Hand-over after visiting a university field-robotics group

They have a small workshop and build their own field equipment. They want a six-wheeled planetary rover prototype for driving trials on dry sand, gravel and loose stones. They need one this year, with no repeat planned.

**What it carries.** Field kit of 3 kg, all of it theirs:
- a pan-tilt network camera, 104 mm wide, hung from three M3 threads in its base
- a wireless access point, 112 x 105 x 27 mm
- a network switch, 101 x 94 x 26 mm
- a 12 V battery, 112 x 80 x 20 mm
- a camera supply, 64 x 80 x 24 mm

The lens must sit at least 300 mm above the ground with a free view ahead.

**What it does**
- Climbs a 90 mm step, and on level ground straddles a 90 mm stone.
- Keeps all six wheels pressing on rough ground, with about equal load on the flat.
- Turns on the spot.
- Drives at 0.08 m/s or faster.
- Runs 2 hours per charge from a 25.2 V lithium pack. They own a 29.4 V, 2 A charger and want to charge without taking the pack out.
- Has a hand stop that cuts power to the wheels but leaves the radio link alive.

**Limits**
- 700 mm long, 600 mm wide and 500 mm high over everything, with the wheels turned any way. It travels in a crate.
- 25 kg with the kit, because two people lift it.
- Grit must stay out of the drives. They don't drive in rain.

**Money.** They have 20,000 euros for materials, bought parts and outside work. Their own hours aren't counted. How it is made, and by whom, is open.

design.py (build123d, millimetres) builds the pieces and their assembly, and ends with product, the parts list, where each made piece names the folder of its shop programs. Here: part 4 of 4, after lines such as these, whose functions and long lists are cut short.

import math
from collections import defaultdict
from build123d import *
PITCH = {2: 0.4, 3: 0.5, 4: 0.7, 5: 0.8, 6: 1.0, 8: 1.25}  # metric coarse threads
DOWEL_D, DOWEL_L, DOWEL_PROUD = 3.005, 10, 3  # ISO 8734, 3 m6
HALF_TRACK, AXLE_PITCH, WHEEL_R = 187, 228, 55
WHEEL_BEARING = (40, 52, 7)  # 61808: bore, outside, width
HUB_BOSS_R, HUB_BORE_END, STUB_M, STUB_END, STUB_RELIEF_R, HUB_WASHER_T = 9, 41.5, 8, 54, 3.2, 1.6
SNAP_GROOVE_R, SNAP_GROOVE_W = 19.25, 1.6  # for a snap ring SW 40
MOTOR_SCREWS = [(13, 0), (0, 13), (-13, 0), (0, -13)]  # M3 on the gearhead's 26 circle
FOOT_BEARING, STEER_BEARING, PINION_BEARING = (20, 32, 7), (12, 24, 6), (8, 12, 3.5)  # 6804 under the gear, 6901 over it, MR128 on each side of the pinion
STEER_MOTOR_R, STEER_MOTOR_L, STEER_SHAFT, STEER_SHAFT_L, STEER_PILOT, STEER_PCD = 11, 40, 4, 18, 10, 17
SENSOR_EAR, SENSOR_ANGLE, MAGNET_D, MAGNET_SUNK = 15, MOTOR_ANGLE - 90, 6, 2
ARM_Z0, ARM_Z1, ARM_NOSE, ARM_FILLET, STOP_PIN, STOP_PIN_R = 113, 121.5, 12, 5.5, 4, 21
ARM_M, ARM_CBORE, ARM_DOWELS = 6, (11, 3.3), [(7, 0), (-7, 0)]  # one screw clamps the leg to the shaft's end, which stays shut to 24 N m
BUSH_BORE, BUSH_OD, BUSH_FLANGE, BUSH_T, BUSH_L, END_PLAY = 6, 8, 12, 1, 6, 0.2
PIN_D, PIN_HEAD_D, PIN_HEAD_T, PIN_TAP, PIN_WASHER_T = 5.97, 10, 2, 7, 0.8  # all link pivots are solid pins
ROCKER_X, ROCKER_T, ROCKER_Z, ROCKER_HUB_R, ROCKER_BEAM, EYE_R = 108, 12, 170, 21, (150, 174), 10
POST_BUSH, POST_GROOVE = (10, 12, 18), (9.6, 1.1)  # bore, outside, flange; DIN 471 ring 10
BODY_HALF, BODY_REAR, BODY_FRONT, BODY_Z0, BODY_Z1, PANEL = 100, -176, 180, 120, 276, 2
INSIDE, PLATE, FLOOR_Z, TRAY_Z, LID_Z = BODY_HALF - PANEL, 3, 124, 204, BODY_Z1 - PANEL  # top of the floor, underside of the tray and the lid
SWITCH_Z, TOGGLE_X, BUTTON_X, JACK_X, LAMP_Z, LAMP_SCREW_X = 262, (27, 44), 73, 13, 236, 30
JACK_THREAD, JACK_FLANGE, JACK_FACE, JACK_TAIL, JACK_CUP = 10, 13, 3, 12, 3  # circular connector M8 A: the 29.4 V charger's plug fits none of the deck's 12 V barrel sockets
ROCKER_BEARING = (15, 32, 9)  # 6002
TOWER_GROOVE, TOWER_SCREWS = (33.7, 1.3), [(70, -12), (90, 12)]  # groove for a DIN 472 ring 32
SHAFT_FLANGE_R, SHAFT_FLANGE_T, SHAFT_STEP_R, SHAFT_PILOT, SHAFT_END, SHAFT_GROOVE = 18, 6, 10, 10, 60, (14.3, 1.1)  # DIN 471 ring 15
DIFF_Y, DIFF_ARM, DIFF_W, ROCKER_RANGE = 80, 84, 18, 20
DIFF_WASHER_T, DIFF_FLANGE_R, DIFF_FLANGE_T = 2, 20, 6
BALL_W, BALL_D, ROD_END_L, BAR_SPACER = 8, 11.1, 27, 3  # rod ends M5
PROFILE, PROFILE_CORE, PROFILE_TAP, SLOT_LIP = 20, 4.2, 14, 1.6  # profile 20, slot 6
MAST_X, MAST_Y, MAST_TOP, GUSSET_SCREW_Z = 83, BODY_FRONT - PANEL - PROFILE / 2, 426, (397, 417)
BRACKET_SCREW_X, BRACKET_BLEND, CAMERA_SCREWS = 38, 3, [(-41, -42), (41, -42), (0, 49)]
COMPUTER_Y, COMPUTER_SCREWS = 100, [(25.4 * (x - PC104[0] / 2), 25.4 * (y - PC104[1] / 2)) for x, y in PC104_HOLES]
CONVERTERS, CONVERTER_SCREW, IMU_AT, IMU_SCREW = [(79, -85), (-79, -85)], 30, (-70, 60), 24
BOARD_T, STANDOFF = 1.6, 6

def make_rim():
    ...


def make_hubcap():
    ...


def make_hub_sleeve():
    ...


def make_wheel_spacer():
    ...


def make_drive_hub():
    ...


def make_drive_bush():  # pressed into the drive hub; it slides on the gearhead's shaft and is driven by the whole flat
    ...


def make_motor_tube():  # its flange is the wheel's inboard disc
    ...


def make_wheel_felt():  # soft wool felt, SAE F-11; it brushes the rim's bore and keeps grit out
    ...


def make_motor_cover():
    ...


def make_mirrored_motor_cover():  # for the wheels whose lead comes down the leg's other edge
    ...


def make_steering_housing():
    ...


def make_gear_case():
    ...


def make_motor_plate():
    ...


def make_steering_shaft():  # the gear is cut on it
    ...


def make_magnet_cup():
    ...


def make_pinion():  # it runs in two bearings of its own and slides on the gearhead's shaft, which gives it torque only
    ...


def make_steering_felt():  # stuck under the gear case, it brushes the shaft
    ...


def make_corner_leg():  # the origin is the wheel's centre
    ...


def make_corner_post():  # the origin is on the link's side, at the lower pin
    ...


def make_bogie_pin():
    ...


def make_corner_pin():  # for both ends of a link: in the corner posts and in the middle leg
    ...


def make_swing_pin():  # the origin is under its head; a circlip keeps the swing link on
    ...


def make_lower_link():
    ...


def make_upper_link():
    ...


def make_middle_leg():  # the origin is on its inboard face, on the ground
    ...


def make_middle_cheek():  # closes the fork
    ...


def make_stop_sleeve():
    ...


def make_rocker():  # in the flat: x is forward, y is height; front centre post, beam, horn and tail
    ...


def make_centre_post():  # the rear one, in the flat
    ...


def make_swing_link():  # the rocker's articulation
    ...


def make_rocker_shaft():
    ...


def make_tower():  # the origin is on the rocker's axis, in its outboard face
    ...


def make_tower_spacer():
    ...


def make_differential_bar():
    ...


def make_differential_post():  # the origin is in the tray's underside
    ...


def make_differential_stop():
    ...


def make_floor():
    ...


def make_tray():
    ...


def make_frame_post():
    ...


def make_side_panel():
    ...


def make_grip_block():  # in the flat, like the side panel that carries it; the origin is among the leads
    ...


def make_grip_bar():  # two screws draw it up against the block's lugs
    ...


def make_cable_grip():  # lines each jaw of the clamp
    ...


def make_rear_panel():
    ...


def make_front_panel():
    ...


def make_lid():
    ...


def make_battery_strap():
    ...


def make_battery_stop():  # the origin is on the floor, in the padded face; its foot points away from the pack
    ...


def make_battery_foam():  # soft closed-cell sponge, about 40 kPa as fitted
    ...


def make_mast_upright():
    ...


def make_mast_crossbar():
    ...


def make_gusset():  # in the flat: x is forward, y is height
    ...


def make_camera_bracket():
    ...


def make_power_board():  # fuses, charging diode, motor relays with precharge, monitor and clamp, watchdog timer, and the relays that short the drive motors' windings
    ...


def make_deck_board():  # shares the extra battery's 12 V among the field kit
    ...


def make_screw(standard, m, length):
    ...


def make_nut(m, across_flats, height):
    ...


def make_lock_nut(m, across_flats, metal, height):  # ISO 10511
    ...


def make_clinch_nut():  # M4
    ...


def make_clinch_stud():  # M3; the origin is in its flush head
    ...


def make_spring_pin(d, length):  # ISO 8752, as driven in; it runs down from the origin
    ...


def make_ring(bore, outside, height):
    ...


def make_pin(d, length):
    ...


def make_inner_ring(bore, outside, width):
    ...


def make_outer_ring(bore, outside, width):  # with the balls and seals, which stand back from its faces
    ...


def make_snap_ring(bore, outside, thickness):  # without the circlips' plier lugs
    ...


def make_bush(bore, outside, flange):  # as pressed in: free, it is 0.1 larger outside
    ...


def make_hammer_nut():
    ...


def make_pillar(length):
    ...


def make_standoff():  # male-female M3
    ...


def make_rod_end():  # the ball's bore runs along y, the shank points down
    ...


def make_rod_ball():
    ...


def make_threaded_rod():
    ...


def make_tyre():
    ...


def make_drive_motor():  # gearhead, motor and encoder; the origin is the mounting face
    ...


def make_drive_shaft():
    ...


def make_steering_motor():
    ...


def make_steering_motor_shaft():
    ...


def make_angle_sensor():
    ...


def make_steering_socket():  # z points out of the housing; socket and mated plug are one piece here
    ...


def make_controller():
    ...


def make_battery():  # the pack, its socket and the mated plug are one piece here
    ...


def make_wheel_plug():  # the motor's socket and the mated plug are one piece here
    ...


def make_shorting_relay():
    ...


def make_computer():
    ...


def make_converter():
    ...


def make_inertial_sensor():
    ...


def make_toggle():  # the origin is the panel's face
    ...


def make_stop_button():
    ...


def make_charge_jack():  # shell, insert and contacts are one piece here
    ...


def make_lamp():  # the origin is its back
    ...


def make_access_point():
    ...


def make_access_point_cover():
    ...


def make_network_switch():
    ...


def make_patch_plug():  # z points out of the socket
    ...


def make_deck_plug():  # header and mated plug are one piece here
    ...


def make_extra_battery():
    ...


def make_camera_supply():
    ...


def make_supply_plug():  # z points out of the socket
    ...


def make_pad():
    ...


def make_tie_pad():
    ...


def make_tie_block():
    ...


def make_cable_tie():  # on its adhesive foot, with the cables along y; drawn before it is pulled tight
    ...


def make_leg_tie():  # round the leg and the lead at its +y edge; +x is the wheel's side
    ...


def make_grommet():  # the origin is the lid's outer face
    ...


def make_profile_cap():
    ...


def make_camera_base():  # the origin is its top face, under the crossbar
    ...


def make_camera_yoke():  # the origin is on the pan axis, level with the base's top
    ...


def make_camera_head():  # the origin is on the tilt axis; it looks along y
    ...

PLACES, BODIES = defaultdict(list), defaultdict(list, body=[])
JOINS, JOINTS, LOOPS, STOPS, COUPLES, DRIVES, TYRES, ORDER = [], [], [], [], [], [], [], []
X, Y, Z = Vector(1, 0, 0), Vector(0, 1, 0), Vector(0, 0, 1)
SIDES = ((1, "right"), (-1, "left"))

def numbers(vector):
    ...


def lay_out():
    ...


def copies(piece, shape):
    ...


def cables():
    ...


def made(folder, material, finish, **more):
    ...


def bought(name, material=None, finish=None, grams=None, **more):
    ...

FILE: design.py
def thread(m, start, end, male=False, pitch=None):
    return {"male": male, "d": m, "pitch": pitch or PITCH[m], "from": numbers(start), "to": numbers(end)}


def feet(points, m=3, depth=7):
    return [thread(m, (*p, 0), (*p, depth)) for p in points]


DRIVE_UNIT = "planetary gear motor 32 mm, 24 V 12 W, 318:1, 17 rpm, 2.3 N m, with encoder"
STEERING_UNIT = "planetary gear motor 22 mm, flat brushless with Hall sensors, 24 V 5 W, 198:1, 23 rpm, 0.9 N m, 1.8 N m peak"
CAMERA_UNIT = "pan-tilt-zoom network camera with infrared lamps and pan and tilt motors, 13 V 13 W"
RADIO_UNIT = "wireless access point with antenna, 12 V 5 W"
PIECES = {
    "Rim": made("rim", "aluminium 6061-T6", "aluminium"),
    "Hubcap": made("hubcap", "aluminium 6061-T6", "polished aluminium"),
    "Hub sleeve": made("hub_sleeve", "aluminium 6061-T6", "aluminium"),
    "Wheel spacer": made("wheel_spacer", "aluminium 6061-T6", "aluminium"),
    "Drive hub": made("drive_hub", "aluminium 7075-T6", "aluminium"),
    "Drive bush": made("drive_bush", "alloy steel 42CrMo4", "blackened steel"),
    "Motor tube": made("motor_tube", "aluminium 6061-T6", "aluminium"),
    "Wheel felt": made("wheel_felt", "felt", "dark grey felt"),
    "Motor cover": made("motor_cover", "PA12", "#9a9da0 plastic"),
    "Mirrored motor cover": made("mirrored_motor_cover", "PA12", "#9a9da0 plastic"),
    "Steering housing": made("steering_housing", "aluminium 6061-T6", "aluminium"),
    "Gear case": made("gear_case", "aluminium 6061-T6", "aluminium"),
    "Motor plate": made("motor_plate", "aluminium 6061-T6", "aluminium"),
    "Steering shaft": made("steering_shaft", "steel C45", "blackened steel"),
    "Pinion": made("pinion", "case-hardening steel 16MnCr5", "blackened steel"),
    "Steering felt": made("steering_felt", "felt", "dark grey felt"),
    "Corner leg": made("corner_leg", "aluminium 6061-T6", "aluminium"),
    "Corner post": made("corner_post", "aluminium 6061-T6", "aluminium"),
    "Lower link": made("lower_link", "aluminium 6061-T6", "aluminium"),
    "Upper link": made("upper_link", "aluminium 6061-T6", "aluminium"),
    "Middle leg": made("middle_leg", "aluminium 6061-T6", "aluminium"),
    "Middle cheek": made("middle_cheek", "aluminium 6061-T6", "aluminium"),
    "Stop sleeve": made("stop_sleeve", "aluminium 6061-T6", "aluminium"),
    "Magnet cup": made("magnet_cup", "brass C360", "brass"),
    "Bogie pin": made("bogie_pin", "alloy steel 42CrMo4", "blackened steel"),
    "Corner pin": made("corner_pin", "alloy steel 42CrMo4", "blackened steel"),
    "Swing pin": made("swing_pin", "alloy steel 42CrMo4", "blackened steel"),
    "Differential post": made("differential_post", "alloy steel 42CrMo4", "blackened steel"),
    "Differential stop": made("differential_stop", "aluminium 6061-T6", "aluminium"),
    "Grip block": made("grip_block", "aluminium 6061-T6", "#1c1c1e anodised aluminium"),
    "Grip bar": made("grip_bar", "aluminium 6061-T6", "#1c1c1e anodised aluminium"),
    "Cable grip": made("cable_grip", "rubber", "black rubber"),
    "Battery foam": made("battery_foam", "foam", "black rubber"),
    "Rocker": made("rocker", "aluminium 6061-T6", "aluminium"),
    "Centre post": made("centre_post", "aluminium 6061-T6", "aluminium"),
    "Swing link": made("swing_link", "aluminium 6061-T6", "aluminium"),
    "Rocker shaft": made("rocker_shaft", "stainless steel 303", "stainless steel"),
    "Tower": made("tower", "aluminium 6061-T6", "#1c1c1e anodised aluminium"),
    "Tower spacer": made("tower_spacer", "aluminium 6061-T6", "aluminium"),
    "Differential bar": made("differential_bar", "aluminium 6061-T6", "#1c1c1e anodised aluminium"),
    "Floor": made("floor", "aluminium 6061-T6", "aluminium"),
    "Tray": made("tray", "aluminium 6061-T6", "#1c1c1e anodised aluminium"),
    "Frame post": made("frame_post", "aluminium 6061-T6", "aluminium"),
    "Side panel": made("side_panel", "aluminium 5052-H32", "black paint"),
    "Rear panel": made("rear_panel", "aluminium 5052-H32", "black paint"),
    "Front panel": made("front_panel", "aluminium 5052-H32", "black paint"),
    "Lid": made("lid", "aluminium 5052-H32", "black paint"),
    "Battery strap": made("battery_strap", "aluminium 5052-H32", "aluminium"),
    "Battery stop": made("battery_stop", "aluminium 5052-H32", "#1c1c1e anodised aluminium"),
    "Mast upright": made("mast_upright", "aluminium 6063-T6", "aluminium"),
    "Mast crossbar": made("mast_crossbar", "aluminium 6063-T6", "aluminium"),
    "Gusset": made("gusset", "aluminium 6061-T6", "aluminium"),
    "Camera bracket": made("camera_bracket", "aluminium 5052-H32", "white paint"),
    "Power board": made("power_board", "FR4", "#1d6b35 plastic"),
    "Deck board": made("deck_board", "FR4", "#d9b866 plastic"),
    "Tyre": bought("pin-tread model truck tyre 110 x 76, bore 92", "rubber", "#2b2d2f rubber", 165),
    "Drive motor": bought(DRIVE_UNIT, "steel", "dark grey paint", 280, threads=[thread(3, (*p, 0), (*p, -6)) for p in MOTOR_SCREWS]),
    "Drive motor shaft": bought(DRIVE_UNIT, "steel", "ground steel", 6),
    "Steering motor": bought(STEERING_UNIT, "steel", "dark grey paint", 80, threads=[thread(2, p.position, p.position - Z * 4) for p in PolarLocations(STEER_PCD / 2, 3)]),
    "Steering motor shaft": bought(STEERING_UNIT, "steel", "ground steel", 2.4),
    "Wheel bearing inner ring": bought("sealed thin section ball bearing 61808-2RS, 40 x 52 x 7", "bearing steel", "ground steel", 14),
    "Wheel bearing outer ring": bought("sealed thin section ball bearing 61808-2RS, 40 x 52 x 7", "bearing steel", "ground steel", 19),
    "Steering bearing inner ring": bought("BEARING 6901"),
    "Steering bearing outer ring": bought("BEARING 6901"),
    "Foot bearing inner ring": bought("BEARING 6804"),
    "Foot bearing outer ring": bought("BEARING 6804"),
    "Pinion bearing inner ring": bought("shielded miniature ball bearing MR128-ZZ, 8 x 12 x 3.5", "bearing steel", "ground steel", 0.4),
    "Pinion bearing outer ring": bought("shielded miniature ball bearing MR128-ZZ, 8 x 12 x 3.5", "bearing steel", "ground steel", 0.6),
    "Rocker bearing inner ring": bought("BEARING 6002"),
    "Rocker bearing outer ring": bought("BEARING 6002"),
    "Wheel snap ring": bought("shaft snap ring SW 40", "spring steel", "blackened steel", 3.4, flexible=True),
    "Bore circlip": bought("internal circlip DIN 472, 32 x 1.2", "spring steel", "blackened steel", 2.2, flexible=True),
    "Shaft circlip": bought("external circlip DIN 471, 15 x 1", "spring steel", "blackened steel", 0.7, flexible=True),
    "Post circlip": bought("external circlip DIN 471, 10 x 1", "spring steel", "blackened steel", 0.3, flexible=True),
    "Post bush": bought("flanged plain bush 10 x 12 x 6, flange 18, plastic", "filled pa6 with solid lubricant", "dark grey plastic", 0.5),
    "Bush": bought("flanged plain bush 6 x 8 x 6, flange 12, plastic", "filled pa6 with solid lubricant", "dark grey plastic", 0.28),
    "Post washer": bought("ISO7089 M10"),
    "Hub washer": bought("ISO7089 M8"),
    "Pin washer": bought("large washer ISO7093 M3, 9 x 0.8, zinc steel", "steel", "zinc steel", 0.35),
    "Stop pin": bought("slotted spring pin ISO 8752 4 x 12, heavy duty", "spring steel", "oiled spring steel", 0.7, flexible=True),
    "Dowel pin": bought("hardened dowel pin 3 m6 x 10, steel, ISO 8734", "hardened steel, 60 HRC", "ground steel", 0.55),
    "Magnet": bought("MAGNET 6x3"),
    "Angle sensor": bought("absolute magnetic angle sensor module, 12 bit, 5 V", "PBT", "black plastic", 6),
    "Steering socket": bought("12-pole snap-in panel socket with keyed plug, 3 A", "PA6", "#d23a2e plastic", 4),
    "Wheel plug": bought("8-pole keyed plug and socket, 2 mm pitch, 2 A, on a self-adhesive foot", "PA6", "black plastic", 1.5),
    "Rod end": bought("female rod end M5, right-hand, bore 5, 5.3 kN", "zinc steel", "zinc steel", 12.2, threads=[thread(5, (0, 0, -ROD_END_L), (0, 0, 11 - ROD_END_L))]),
    "Rod end ball": bought("female rod end M5, right-hand, bore 5, 5.3 kN", "bearing steel", "chrome", 3.8),
    "Threaded rod": bought("ROD M5x45"),
    "Jam nut": bought("ISO4035 M5"),
    "Lock nut M5": bought("ISO7040 M5"),
    "Lock nut M3": bought("ISO10511 M3"),
    "Clinch nut": bought("CLINCH M4"),
    "Clinch stud": bought("STUD M3x20", finish="blackened steel"),
    "Hub nut": bought("ISO4035 M8"),
    "Short spacer": bought("spacer sleeve 5.3 x 7.5 x 3, steel", "steel", "zinc steel", 0.5),
    "Long spacer": bought("aluminium round spacer M5 x 20, plain, outside 10", "aluminium", "aluminium", 3),
    "Mast spacer": bought("aluminium round spacer M4 x 5, plain, outside 8", "aluminium", "aluminium", 0.5),
    "Hammer nut": bought("hammer nut for profile 20, slot 6, M4, steel", "mild steel", "zinc steel", 1.2, threads=[thread(4, (0, 0, 1.3), (0, 0, -3.1))]),
    "Pillar": bought("hexagon standoff M4 x 80, female-female, aluminium", "aluminium", "aluminium", 8.5, threads=[thread(4, (0, 0, 0), (0, 0, 10)), thread(4, (0, 0, 80), (0, 0, 70))]),
    "Standoff": bought("male-female hexagon standoff M3 x 6 + 6, 5.5 across flats, brass", "brass", "brass", 1.41, threads=[thread(3, (0, 0, -0.75), (0, 0, -6), True), thread(3, (0, 0, STANDOFF), (0, 0, 1.5))]),
    "Profile cap": bought("end cap for profile 20", "PA6", "black plastic", 1.5),
    "Motor controller": bought("CAN positioning controller for brushed and brushless motors, 12 to 48 V, 1 A, 2 A peak, with current sensing", "aluminium and FR4", "#2f3338 plastic", 45),
    "Shorting relay": bought("power relay for boards, 24 V DC coil, two changeover contacts 8 A, 29 x 12.7 x 15.7", "PBT", "black plastic", 14),
    "Main battery": bought("lithium-ion battery pack 7S3P of cells 21700, 25.2 V 15 Ah, 20 A, with protection board, thermistor and keyed plug XT60", "cells in shrink sleeve", "#16181c plastic", 1550),
    "Extra battery": bought("lithium-ion battery pack 12 V 5 Ah, regulated, with charge socket, protection board and thermistor", "cells in an ABS case", "black plastic", 340),
    "Computer": bought("PC/104 computer with digital outputs, analogue inputs, CAN card and heat sink, 5 V 12 W", "FR4 and aluminium", "#1d5a38 plastic", 260, threads=feet(COMPUTER_SCREWS)),
    "Converter 12 V": bought("DC converter, 18 to 36 V in, 12 V out, 40 W, chassis mount", "aluminium case", "#1c1c1e anodised aluminium", 110, threads=feet([(0, k * CONVERTER_SCREW) for k in (1, -1)])),
    "Converter 5 V": bought("DC converter, 18 to 36 V in, 5 V out, 25 W, chassis mount", "aluminium case", "#1c1c1e anodised aluminium", 110, threads=feet([(0, k * CONVERTER_SCREW) for k in (1, -1)])),
    "Inertial sensor": bought("inertial measurement unit, USB, 5 V 0.4 W", "ABS", "#e07018 plastic", 50, threads=feet([(k * IMU_SCREW, 0) for k in (1, -1)])),
    "Toggle switch": bought("toggle switch M6, two poles, on-off, 6 A 30 V DC", "steel and phenolic", "chrome", 8, threads=[thread(6, (0, 0, -PANEL), (0, 0, 6), True, 0.75)]),
    "Toggle nut": bought("panel nut M6 x 0.75", "brass", "chrome", 0.7, threads=[thread(6, (0, 0, 0), (0, 0, 2), False, 0.75)]),
    "Stop button": bought("latching stop button 12 mm, two poles normally closed, 3 A 30 V DC", "PA6", "#d2232a plastic", 7, threads=[thread(12, (0, 0, 0), (0, 0, -10), True, 0.75)]),
    "Button nut": bought("panel nut M12 x 0.75", "brass", "chrome", 1, threads=[thread(12, (0, 0, 0), (0, 0, 2), False, 0.75)]),
    "Charge jack": bought("circular connector M8 A, 3 pins, panel, front mount, 60 V, 3 A", "brass", "chrome", 6.2, threads=[thread(JACK_THREAD, (0, 0, 0), (0, 0, -JACK_TAIL), True, 0.75)]),
    "Jack nut": bought("panel nut M10 x 0.75", "brass", "chrome", 1, threads=[thread(JACK_THREAD, (0, 0, 0), (0, 0, 2.5), False, 0.75)]),
    "Lamp": bought("LED work lamp 12 V 9 W in an aluminium case", "aluminium", "#1c1c1e anodised aluminium", 120, threads=feet([(k * LAMP_SCREW_X, 0) for k in (1, -1)], 4, 9)),
    "Access point": bought(RADIO_UNIT, "ABS", "#222426 plastic", 190),

    "Access point cover": bought(RADIO_UNIT, "ABS", "#b4b8bd plastic", 25),
    "Network switch": bought("five-port Ethernet switch 12 V 3 W, steel case", "steel", "#24407e paint", 270),
    "Camera supply": bought("DC converter 12 V to 13 V, 24 W, cased", "ABS", "#1e2022 plastic", 150),
    "Camera base": bought(CAMERA_UNIT, "PC-ABS", "#8d9199 plastic", 330, threads=[thread(3, (*p, 0), (*p, -7)) for p in CAMERA_SCREWS]),
    "Camera yoke": bought(CAMERA_UNIT, "PC-ABS", "#7c8596 plastic", 130),
    "Camera head": bought(CAMERA_UNIT, "PC-ABS", "#25282c plastic", 240),
    "Red plug": bought("8-pin modular plug with boot, red", "PC", "#e03a2a plastic", 2),
    "White plug": bought("8-pin modular plug with boot, white", "PC", "white plastic", 2),
    "Black plug": bought("8-pin modular plug with boot, black", "PC", "black plastic", 2),
    "Supply plug": bought("DC plug 5.5 x 2.1, moulded", "PVC", "black plastic", 4),
    "Deck plug": bought("4-pole latching power header with plug, 4.2 pitch, 9 A", "PA6", "white plastic", 3),
    "Hook-and-loop pad": bought("self-adhesive hook-and-loop pad 50 x 50", "PA6", "black plastic", 2),
    "Cable tie": bought("cable tie 3.6 mm on a self-adhesive foot", "PA6", "white plastic", 0.7),
    "Leg tie": bought("cable tie 3.6 x 140, nylon, 180 N", "PA6", "white plastic", 0.5, flexible=True),
    "Tie block": bought("self-adhesive cable tie saddle 13 x 9", "PA6", "white plastic", 0.6),
    "Grommet": bought("rubber grommet for a 20 mm hole, 20 x 15, 2 mm panel", "rubber", "black rubber", 1.99, flexible=True),
    "Tie pad": bought("self-adhesive cable tie base 28 x 28", "PA6", "#ece8d2 plastic", 2),
    "Button screw M3x5": bought("ISO7380 M3x5"),
    "Button screw M3x6": bought("ISO7380 M3x6"),
    "Button screw M3x8": bought("ISO7380 M3x8"),
    "Button screw M4x10": bought("ISO7380 M4x10"),
    "Button screw M4x12": bought("ISO7380 M4x12"),
    "Button screw M4x16": bought("ISO7380 M4x16"),
    "Button screw M4x20": bought("ISO7380 M4x20"),
    "Button screw M4x30": bought("ISO7380 M4x30"),
    "Button screw M4x6": bought("ISO7380 M4x6"),
    "Button screw M4x8": bought("ISO7380 M4x8"),
    "Button screw M5x12": bought("ISO7380 M5x12"),
    "Button screw M5x25": bought("ISO7380 M5x25"),
    "Button screw M6x12": bought("ISO7380 M6x12"),
    "Panel screw M4x10": bought("ISO7380 M4x10", finish="blackened steel"),
    "Panel screw M4x12": bought("ISO7380 M4x12", finish="blackened steel"),
    "Panel screw M4x6": bought("ISO7380 M4x6", finish="blackened steel"),
    "Screw M2x8": bought("ISO4762 M2x8"),
    "Screw M2x10": bought("ISO4762 M2x10"),
    "Screw M3x12": bought("ISO4762 M3x12"),
    "Screw M3x16": bought("ISO4762 M3x16"),
    "Screw M3x6": bought("ISO4762 M3x6"),
    "Screw M3x8": bought("ISO4762 M3x8"),
    "Screw M4x16": bought("ISO4762 M4x16"),
    "Screw M4x20": bought("ISO4762 M4x20"),
    "Screw M4x30": bought("ISO4762 M4x30"),
    "Screw M5x20": bought("ISO4762 M5x20"),
    "Screw M5x40": bought("ISO4762 M5x40"),
}

if __name__ == "__main__":
    lay_out()
    assembly = Compound(children=[
        *copies("Rim", make_rim()),  # Rim
        *copies("Hubcap", make_hubcap()),  # Hubcap
        *copies("Hub sleeve", make_hub_sleeve()),  # Hub sleeve
        *copies("Wheel spacer", make_wheel_spacer()),  # Wheel spacer
        *copies("Drive hub", make_drive_hub()),  # Drive hub
        *copies("Drive bush", make_drive_bush()),  # Drive bush
        *copies("Motor tube", make_motor_tube()),  # Motor tube
        *copies("Wheel felt", make_wheel_felt()),  # Wheel felt
        *copies("Motor cover", make_motor_cover()),  # Motor cover
        *copies("Mirrored motor cover", make_mirrored_motor_cover()),  # Mirrored motor cover
        *copies("Steering housing", make_steering_housing()),  # Steering housing
        *copies("Gear case", make_gear_case()),  # Gear case
        *copies("Motor plate", make_motor_plate()),  # Motor plate
        *copies("Steering shaft", make_steering_shaft()),  # Steering shaft
        *copies("Pinion", make_pinion()),  # Pinion
        *copies("Steering felt", make_steering_felt()),  # Steering felt
        *copies("Corner leg", make_corner_leg()),  # Corner leg
        *copies("Corner post", make_corner_post()),  # Corner post
        *copies("Lower link", make_lower_link()),  # Lower link
        *copies("Upper link", make_upper_link()),  # Upper link
        *copies("Middle leg", make_middle_leg()),  # Middle leg
        *copies("Middle cheek", make_middle_cheek()),  # Middle cheek
        *copies("Stop sleeve", make_stop_sleeve()),  # Stop sleeve
        *copies("Magnet cup", make_magnet_cup()),  # Magnet cup
        *copies("Bogie pin", make_bogie_pin()),  # Bogie pin
        *copies("Corner pin", make_corner_pin()),  # Corner pin
        *copies("Swing pin", make_swing_pin()),  # Swing pin
        *copies("Differential post", make_differential_post()),  # Differential post
        *copies("Differential stop", make_differential_stop()),  # Differential stop
        *copies("Grip block", make_grip_block()),  # Grip block
        *copies("Grip bar", make_grip_bar()),  # Grip bar
        *copies("Cable grip", make_cable_grip()),  # Cable grip
        *copies("Battery foam", make_battery_foam()),  # Battery foam
        *copies("Rocker", make_rocker()),  # Rocker
        *copies("Centre post", make_centre_post()),  # Centre post
        *copies("Swing link", make_swing_link()),  # Swing link
        *copies("Rocker shaft", make_rocker_shaft()),  # Rocker shaft
        *copies("Tower", make_tower()),  # Tower
        *copies("Tower spacer", make_tower_spacer()),  # Tower spacer
        *copies("Differential bar", make_differential_bar()),  # Differential bar
        *copies("Floor", make_floor()),  # Floor
        *copies("Tray", make_tray()),  # Tray
        *copies("Frame post", make_frame_post()),  # Frame post
        *copies("Side panel", make_side_panel()),  # Side panel
        *copies("Rear panel", make_rear_panel()),  # Rear panel
        *copies("Front panel", make_front_panel()),  # Front panel
        *copies("Lid", make_lid()),  # Lid
        *copies("Battery strap", make_battery_strap()),  # Battery strap
        *copies("Battery stop", make_battery_stop()),  # Battery stop
        *copies("Mast upright", make_mast_upright()),  # Mast upright
        *copies("Mast crossbar", make_mast_crossbar()),  # Mast crossbar
        *copies("Gusset", make_gusset()),  # Gusset
        *copies("Camera bracket", make_camera_bracket()),  # Camera bracket
        *copies("Power board", make_power_board()),  # Power board
        *copies("Deck board", make_deck_board()),  # Deck board
        *copies("Tyre", make_tyre()),  # Tyre
        *copies("Drive motor", make_drive_motor()),  # Drive motor
        *copies("Drive motor shaft", make_drive_shaft()),  # Drive motor shaft
        *copies("Steering motor", make_steering_motor()),  # Steering motor
        *copies("Steering motor shaft", make_steering_motor_shaft()),  # Steering motor shaft
        *copies("Wheel bearing inner ring", make_inner_ring(*WHEEL_BEARING)),  # Wheel bearing inner ring
        *copies("Wheel bearing outer ring", make_outer_ring(*WHEEL_BEARING)),  # Wheel bearing outer ring
        *copies("Steering bearing inner ring", make_inner_ring(*STEER_BEARING)),  # Steering bearing inner ring
        *copies("Steering bearing outer ring", make_outer_ring(*STEER_BEARING)),  # Steering bearing outer ring
        *copies("Foot bearing inner ring", make_inner_ring(*FOOT_BEARING)),  # Foot bearing inner ring
        *copies("Foot bearing outer ring", make_outer_ring(*FOOT_BEARING)),  # Foot bearing outer ring
        *copies("Pinion bearing inner ring", make_inner_ring(*PINION_BEARING)),  # Pinion bearing inner ring
        *copies("Pinion bearing outer ring", make_outer_ring(*PINION_BEARING)),  # Pinion bearing outer ring
        *copies("Rocker bearing inner ring", make_inner_ring(*ROCKER_BEARING)),  # Rocker bearing inner ring
        *copies("Rocker bearing outer ring", make_outer_ring(*ROCKER_BEARING)),  # Rocker bearing outer ring
        *copies("Wheel snap ring", make_snap_ring(2 * SNAP_GROOVE_R, 43.1, 1.5)),  # Wheel snap ring
        *copies("Bore circlip", make_snap_ring(27.5, TOWER_GROOVE[0], 1.2)),  # Bore circlip
        *copies("Shaft circlip", make_snap_ring(SHAFT_GROOVE[0], 19.5, 1)),  # Shaft circlip
        *copies("Post circlip", make_snap_ring(POST_GROOVE[0], 13.2, 1)),  # Post circlip
        *copies("Post bush", make_bush(*POST_BUSH)),  # Post bush
        *copies("Bush", make_bush(BUSH_BORE, BUSH_OD, BUSH_FLANGE)),  # Bush
        *copies("Post washer", make_ring(10.5, 20, DIFF_WASHER_T)),  # Post washer
        *copies("Hub washer", make_ring(8.4, 16, HUB_WASHER_T)),  # Hub washer
        *copies("Pin washer", make_ring(3.2, 9, PIN_WASHER_T)),  # Pin washer
        *copies("Stop pin", make_spring_pin(STOP_PIN, 12)),  # Stop pin
        *copies("Dowel pin", make_pin(DOWEL_D, DOWEL_L)),  # Dowel pin
        *copies("Magnet", make_pin(MAGNET_D, 3)),  # Magnet
        *copies("Angle sensor", make_angle_sensor()),  # Angle sensor
        *copies("Steering socket", make_steering_socket()),  # Steering socket
        *copies("Wheel plug", make_wheel_plug()),  # Wheel plug
        *copies("Rod end", make_rod_end()),  # Rod end
        *copies("Rod end ball", make_rod_ball()),  # Rod end ball
        *copies("Threaded rod", make_threaded_rod()),  # Threaded rod
        *copies("Jam nut", make_nut(5, 8, 2.5)),  # Jam nut
        *copies("Lock nut M5", make_lock_nut(5, 8, 4.7, 6.2)),  # Lock nut M5
        *copies("Lock nut M3", make_lock_nut(3, 5.5, 2.4, 4)),  # Lock nut M3
        *copies("Clinch nut", make_clinch_nut()),  # Clinch nut
        *copies("Clinch stud", make_clinch_stud()),  # Clinch stud
        *copies("Hub nut", make_nut(STUB_M, 13, 4)),  # Hub nut
        *copies("Short spacer", make_ring(5.3, 7.5, BAR_SPACER)),  # Short spacer
        *copies("Long spacer", make_ring(5.3, 10, ROCKER_X - DIFF_ARM - BALL_W / 2)),  # Long spacer
        *copies("Mast spacer", make_ring(4.3, 8, INSIDE - MAST_X - PROFILE / 2)),  # Mast spacer
        *copies("Hammer nut", make_hammer_nut()),  # Hammer nut
        *copies("Pillar", make_pillar(TRAY_Z - FLOOR_Z)),  # Pillar
        *copies("Standoff", make_standoff()),  # Standoff
        *copies("Profile cap", make_profile_cap()),  # Profile cap
        *copies("Motor controller", make_controller()),  # Motor controller
        *copies("Shorting relay", make_shorting_relay()),  # Shorting relay
        *copies("Main battery", make_battery()),  # Main battery
        *copies("Extra battery", make_extra_battery()),  # Extra battery
        *copies("Computer", make_computer()),  # Computer
        *copies("Converter 12 V", make_converter()),  # Converter 12 V
        *copies("Converter 5 V", make_converter()),  # Converter 5 V
        *copies("Inertial sensor", make_inertial_sensor()),  # Inertial sensor
        *copies("Toggle switch", make_toggle()),  # Toggle switch
        *copies("Toggle nut", make_nut(6, 9, 2)),  # Toggle nut
        *copies("Stop button", make_stop_button()),  # Stop button
        *copies("Button nut", make_nut(12, 14, 2)),  # Button nut
        *copies("Charge jack", make_charge_jack()),  # Charge jack
        *copies("Jack nut", make_nut(JACK_THREAD, 12, 2.5)),  # Jack nut
        *copies("Lamp", make_lamp()),  # Lamp
        *copies("Access point", make_access_point()),  # Access point
        *copies("Access point cover", make_access_point_cover()),  # Access point cover
        *copies("Network switch", make_network_switch()),  # Network switch
        *copies("Camera supply", make_camera_supply()),  # Camera supply
        *copies("Camera base", make_camera_base()),  # Camera base
        *copies("Camera yoke", make_camera_yoke()),  # Camera yoke
        *copies("Camera head", make_camera_head()),  # Camera head
        *copies("Red plug", make_patch_plug()),  # Red plug
        *copies("White plug", make_patch_plug()),  # White plug
        *copies("Black plug", make_patch_plug()),  # Black plug
        *copies("Supply plug", make_supply_plug()),  # Supply plug
        *copies("Deck plug", make_deck_plug()),  # Deck plug
        *copies("Hook-and-loop pad", make_pad()),  # Hook-and-loop pad
        *copies("Cable tie", make_cable_tie()),  # Cable tie
        *copies("Leg tie", make_leg_tie()),  # Leg tie
        *copies("Tie block", make_tie_block()),  # Tie block
        *copies("Grommet", make_grommet()),  # Grommet
        *copies("Tie pad", make_tie_pad()),  # Tie pad
        *copies("Button screw M3x5", make_screw("ISO7380", 3, 5)),  # Button screw M3x5
        *copies("Button screw M3x6", make_screw("ISO7380", 3, 6)),  # Button screw M3x6
        *copies("Button screw M3x8", make_screw("ISO7380", 3, 8)),  # Button screw M3x8
        *copies("Button screw M4x10", make_screw("ISO7380", 4, 10)),  # Button screw M4x10
        *copies("Button screw M4x12", make_screw("ISO7380", 4, 12)),  # Button screw M4x12
        *copies("Button screw M4x16", make_screw("ISO7380", 4, 16)),  # Button screw M4x16
        *copies("Button screw M4x20", make_screw("ISO7380", 4, 20)),  # Button screw M4x20
        *copies("Button screw M4x30", make_screw("ISO7380", 4, 30)),  # Button screw M4x30
        *copies("Button screw M4x6", make_screw("ISO7380", 4, 6)),  # Button screw M4x6
        *copies("Button screw M4x8", make_screw("ISO7380", 4, 8)),  # Button screw M4x8
        *copies("Button screw M5x12", make_screw("ISO7380", 5, 12)),  # Button screw M5x12
        *copies("Button screw M5x25", make_screw("ISO7380", 5, 25)),  # Button screw M5x25
        *copies("Button screw M6x12", make_screw("ISO7380", ARM_M, 12)),  # Button screw M6x12
        *copies("Panel screw M4x10", make_screw("ISO7380", 4, 10)),  # Panel screw M4x10
        *copies("Panel screw M4x12", make_screw("ISO7380", 4, 12)),  # Panel screw M4x12
        *copies("Panel screw M4x6", make_screw("ISO7380", 4, 6)),  # Panel screw M4x6
        *copies("Screw M2x8", make_screw("ISO4762", 2, 8)),  # Screw M2x8
        *copies("Screw M2x10", make_screw("ISO4762", 2, 10)),  # Screw M2x10
        *copies("Screw M3x12", make_screw("ISO4762", 3, 12)),  # Screw M3x12
        *copies("Screw M3x16", make_screw("ISO4762", 3, 16)),  # Screw M3x16
        *copies("Screw M3x6", make_screw("ISO4762", 3, 6)),  # Screw M3x6
        *copies("Screw M3x8", make_screw("ISO4762", 3, 8)),  # Screw M3x8
        *copies("Screw M4x16", make_screw("ISO4762", 4, 16)),  # Screw M4x16
        *copies("Screw M4x20", make_screw("ISO4762", 4, 20)),  # Screw M4x20
        *copies("Screw M4x30", make_screw("ISO4762", 4, 30)),  # Screw M4x30
        *copies("Screw M5x20", make_screw("ISO4762", 5, 20)),  # Screw M5x20
        *copies("Screw M5x40", make_screw("ISO4762", 5, 40)),  # Screw M5x40
    ])

    SPOT_TURN = round(math.degrees(math.atan(AXLE_PITCH / HALF_TRACK)))  # all axles then point at the rover's middle
    steer = lambda front, rear, opposed=1: {f"{side} {end} steering": angle * (opposed if s < 0 else 1) for s, side in SIDES for end, angle in (("front", front), ("rear", rear))}
    product = {
        "name": "Six-wheel research rover with double parallelogram bogies",
        "yearly": 1,  # a university's one-off
        "pieces": PIECES,
        "bodies": dict(BODIES),
        "joins": JOINS,
        "joints": JOINTS,
        "loops": LOOPS,
        "stops": STOPS,
        "couples": COUPLES,
        "drives": DRIVES,
        "rolls": {"along": [0, 1, 0], "wheels": TYRES},
        "tools": [{"on": "Lid-1", "at": [0, 0, BODY_Z1], "payload_kg": 3}],
        "carries": [{"on": ["Lid-1"], "newtons": 30}],
        "cables": cables(),
        "order": ORDER,
        "show": [
            {"move": {"roll": 250, "camera tilt": -35}, "seconds": 1.6},
            {"move": {**steer(SPOT_TURN, -SPOT_TURN, -1), "camera pan": 100}, "seconds": 1.1},
            {"move": {**steer(-45, -45), "camera pan": -80, "camera tilt": -60}, "seconds": 1.2},
            {"move": {**steer(0, 0), "camera pan": 0, "camera tilt": 0}, "seconds": 0.9},
            {"move": {"roll": 0}, "seconds": 1.4}],
        "spec": {"grams": 20000, "size": [None, 2 * (AXLE_PITCH + WHEEL_R), None], "volts": 25.2, "run_hours": 2},  # 17 kg and about 3 kg of field kit, which is an estimate
    }
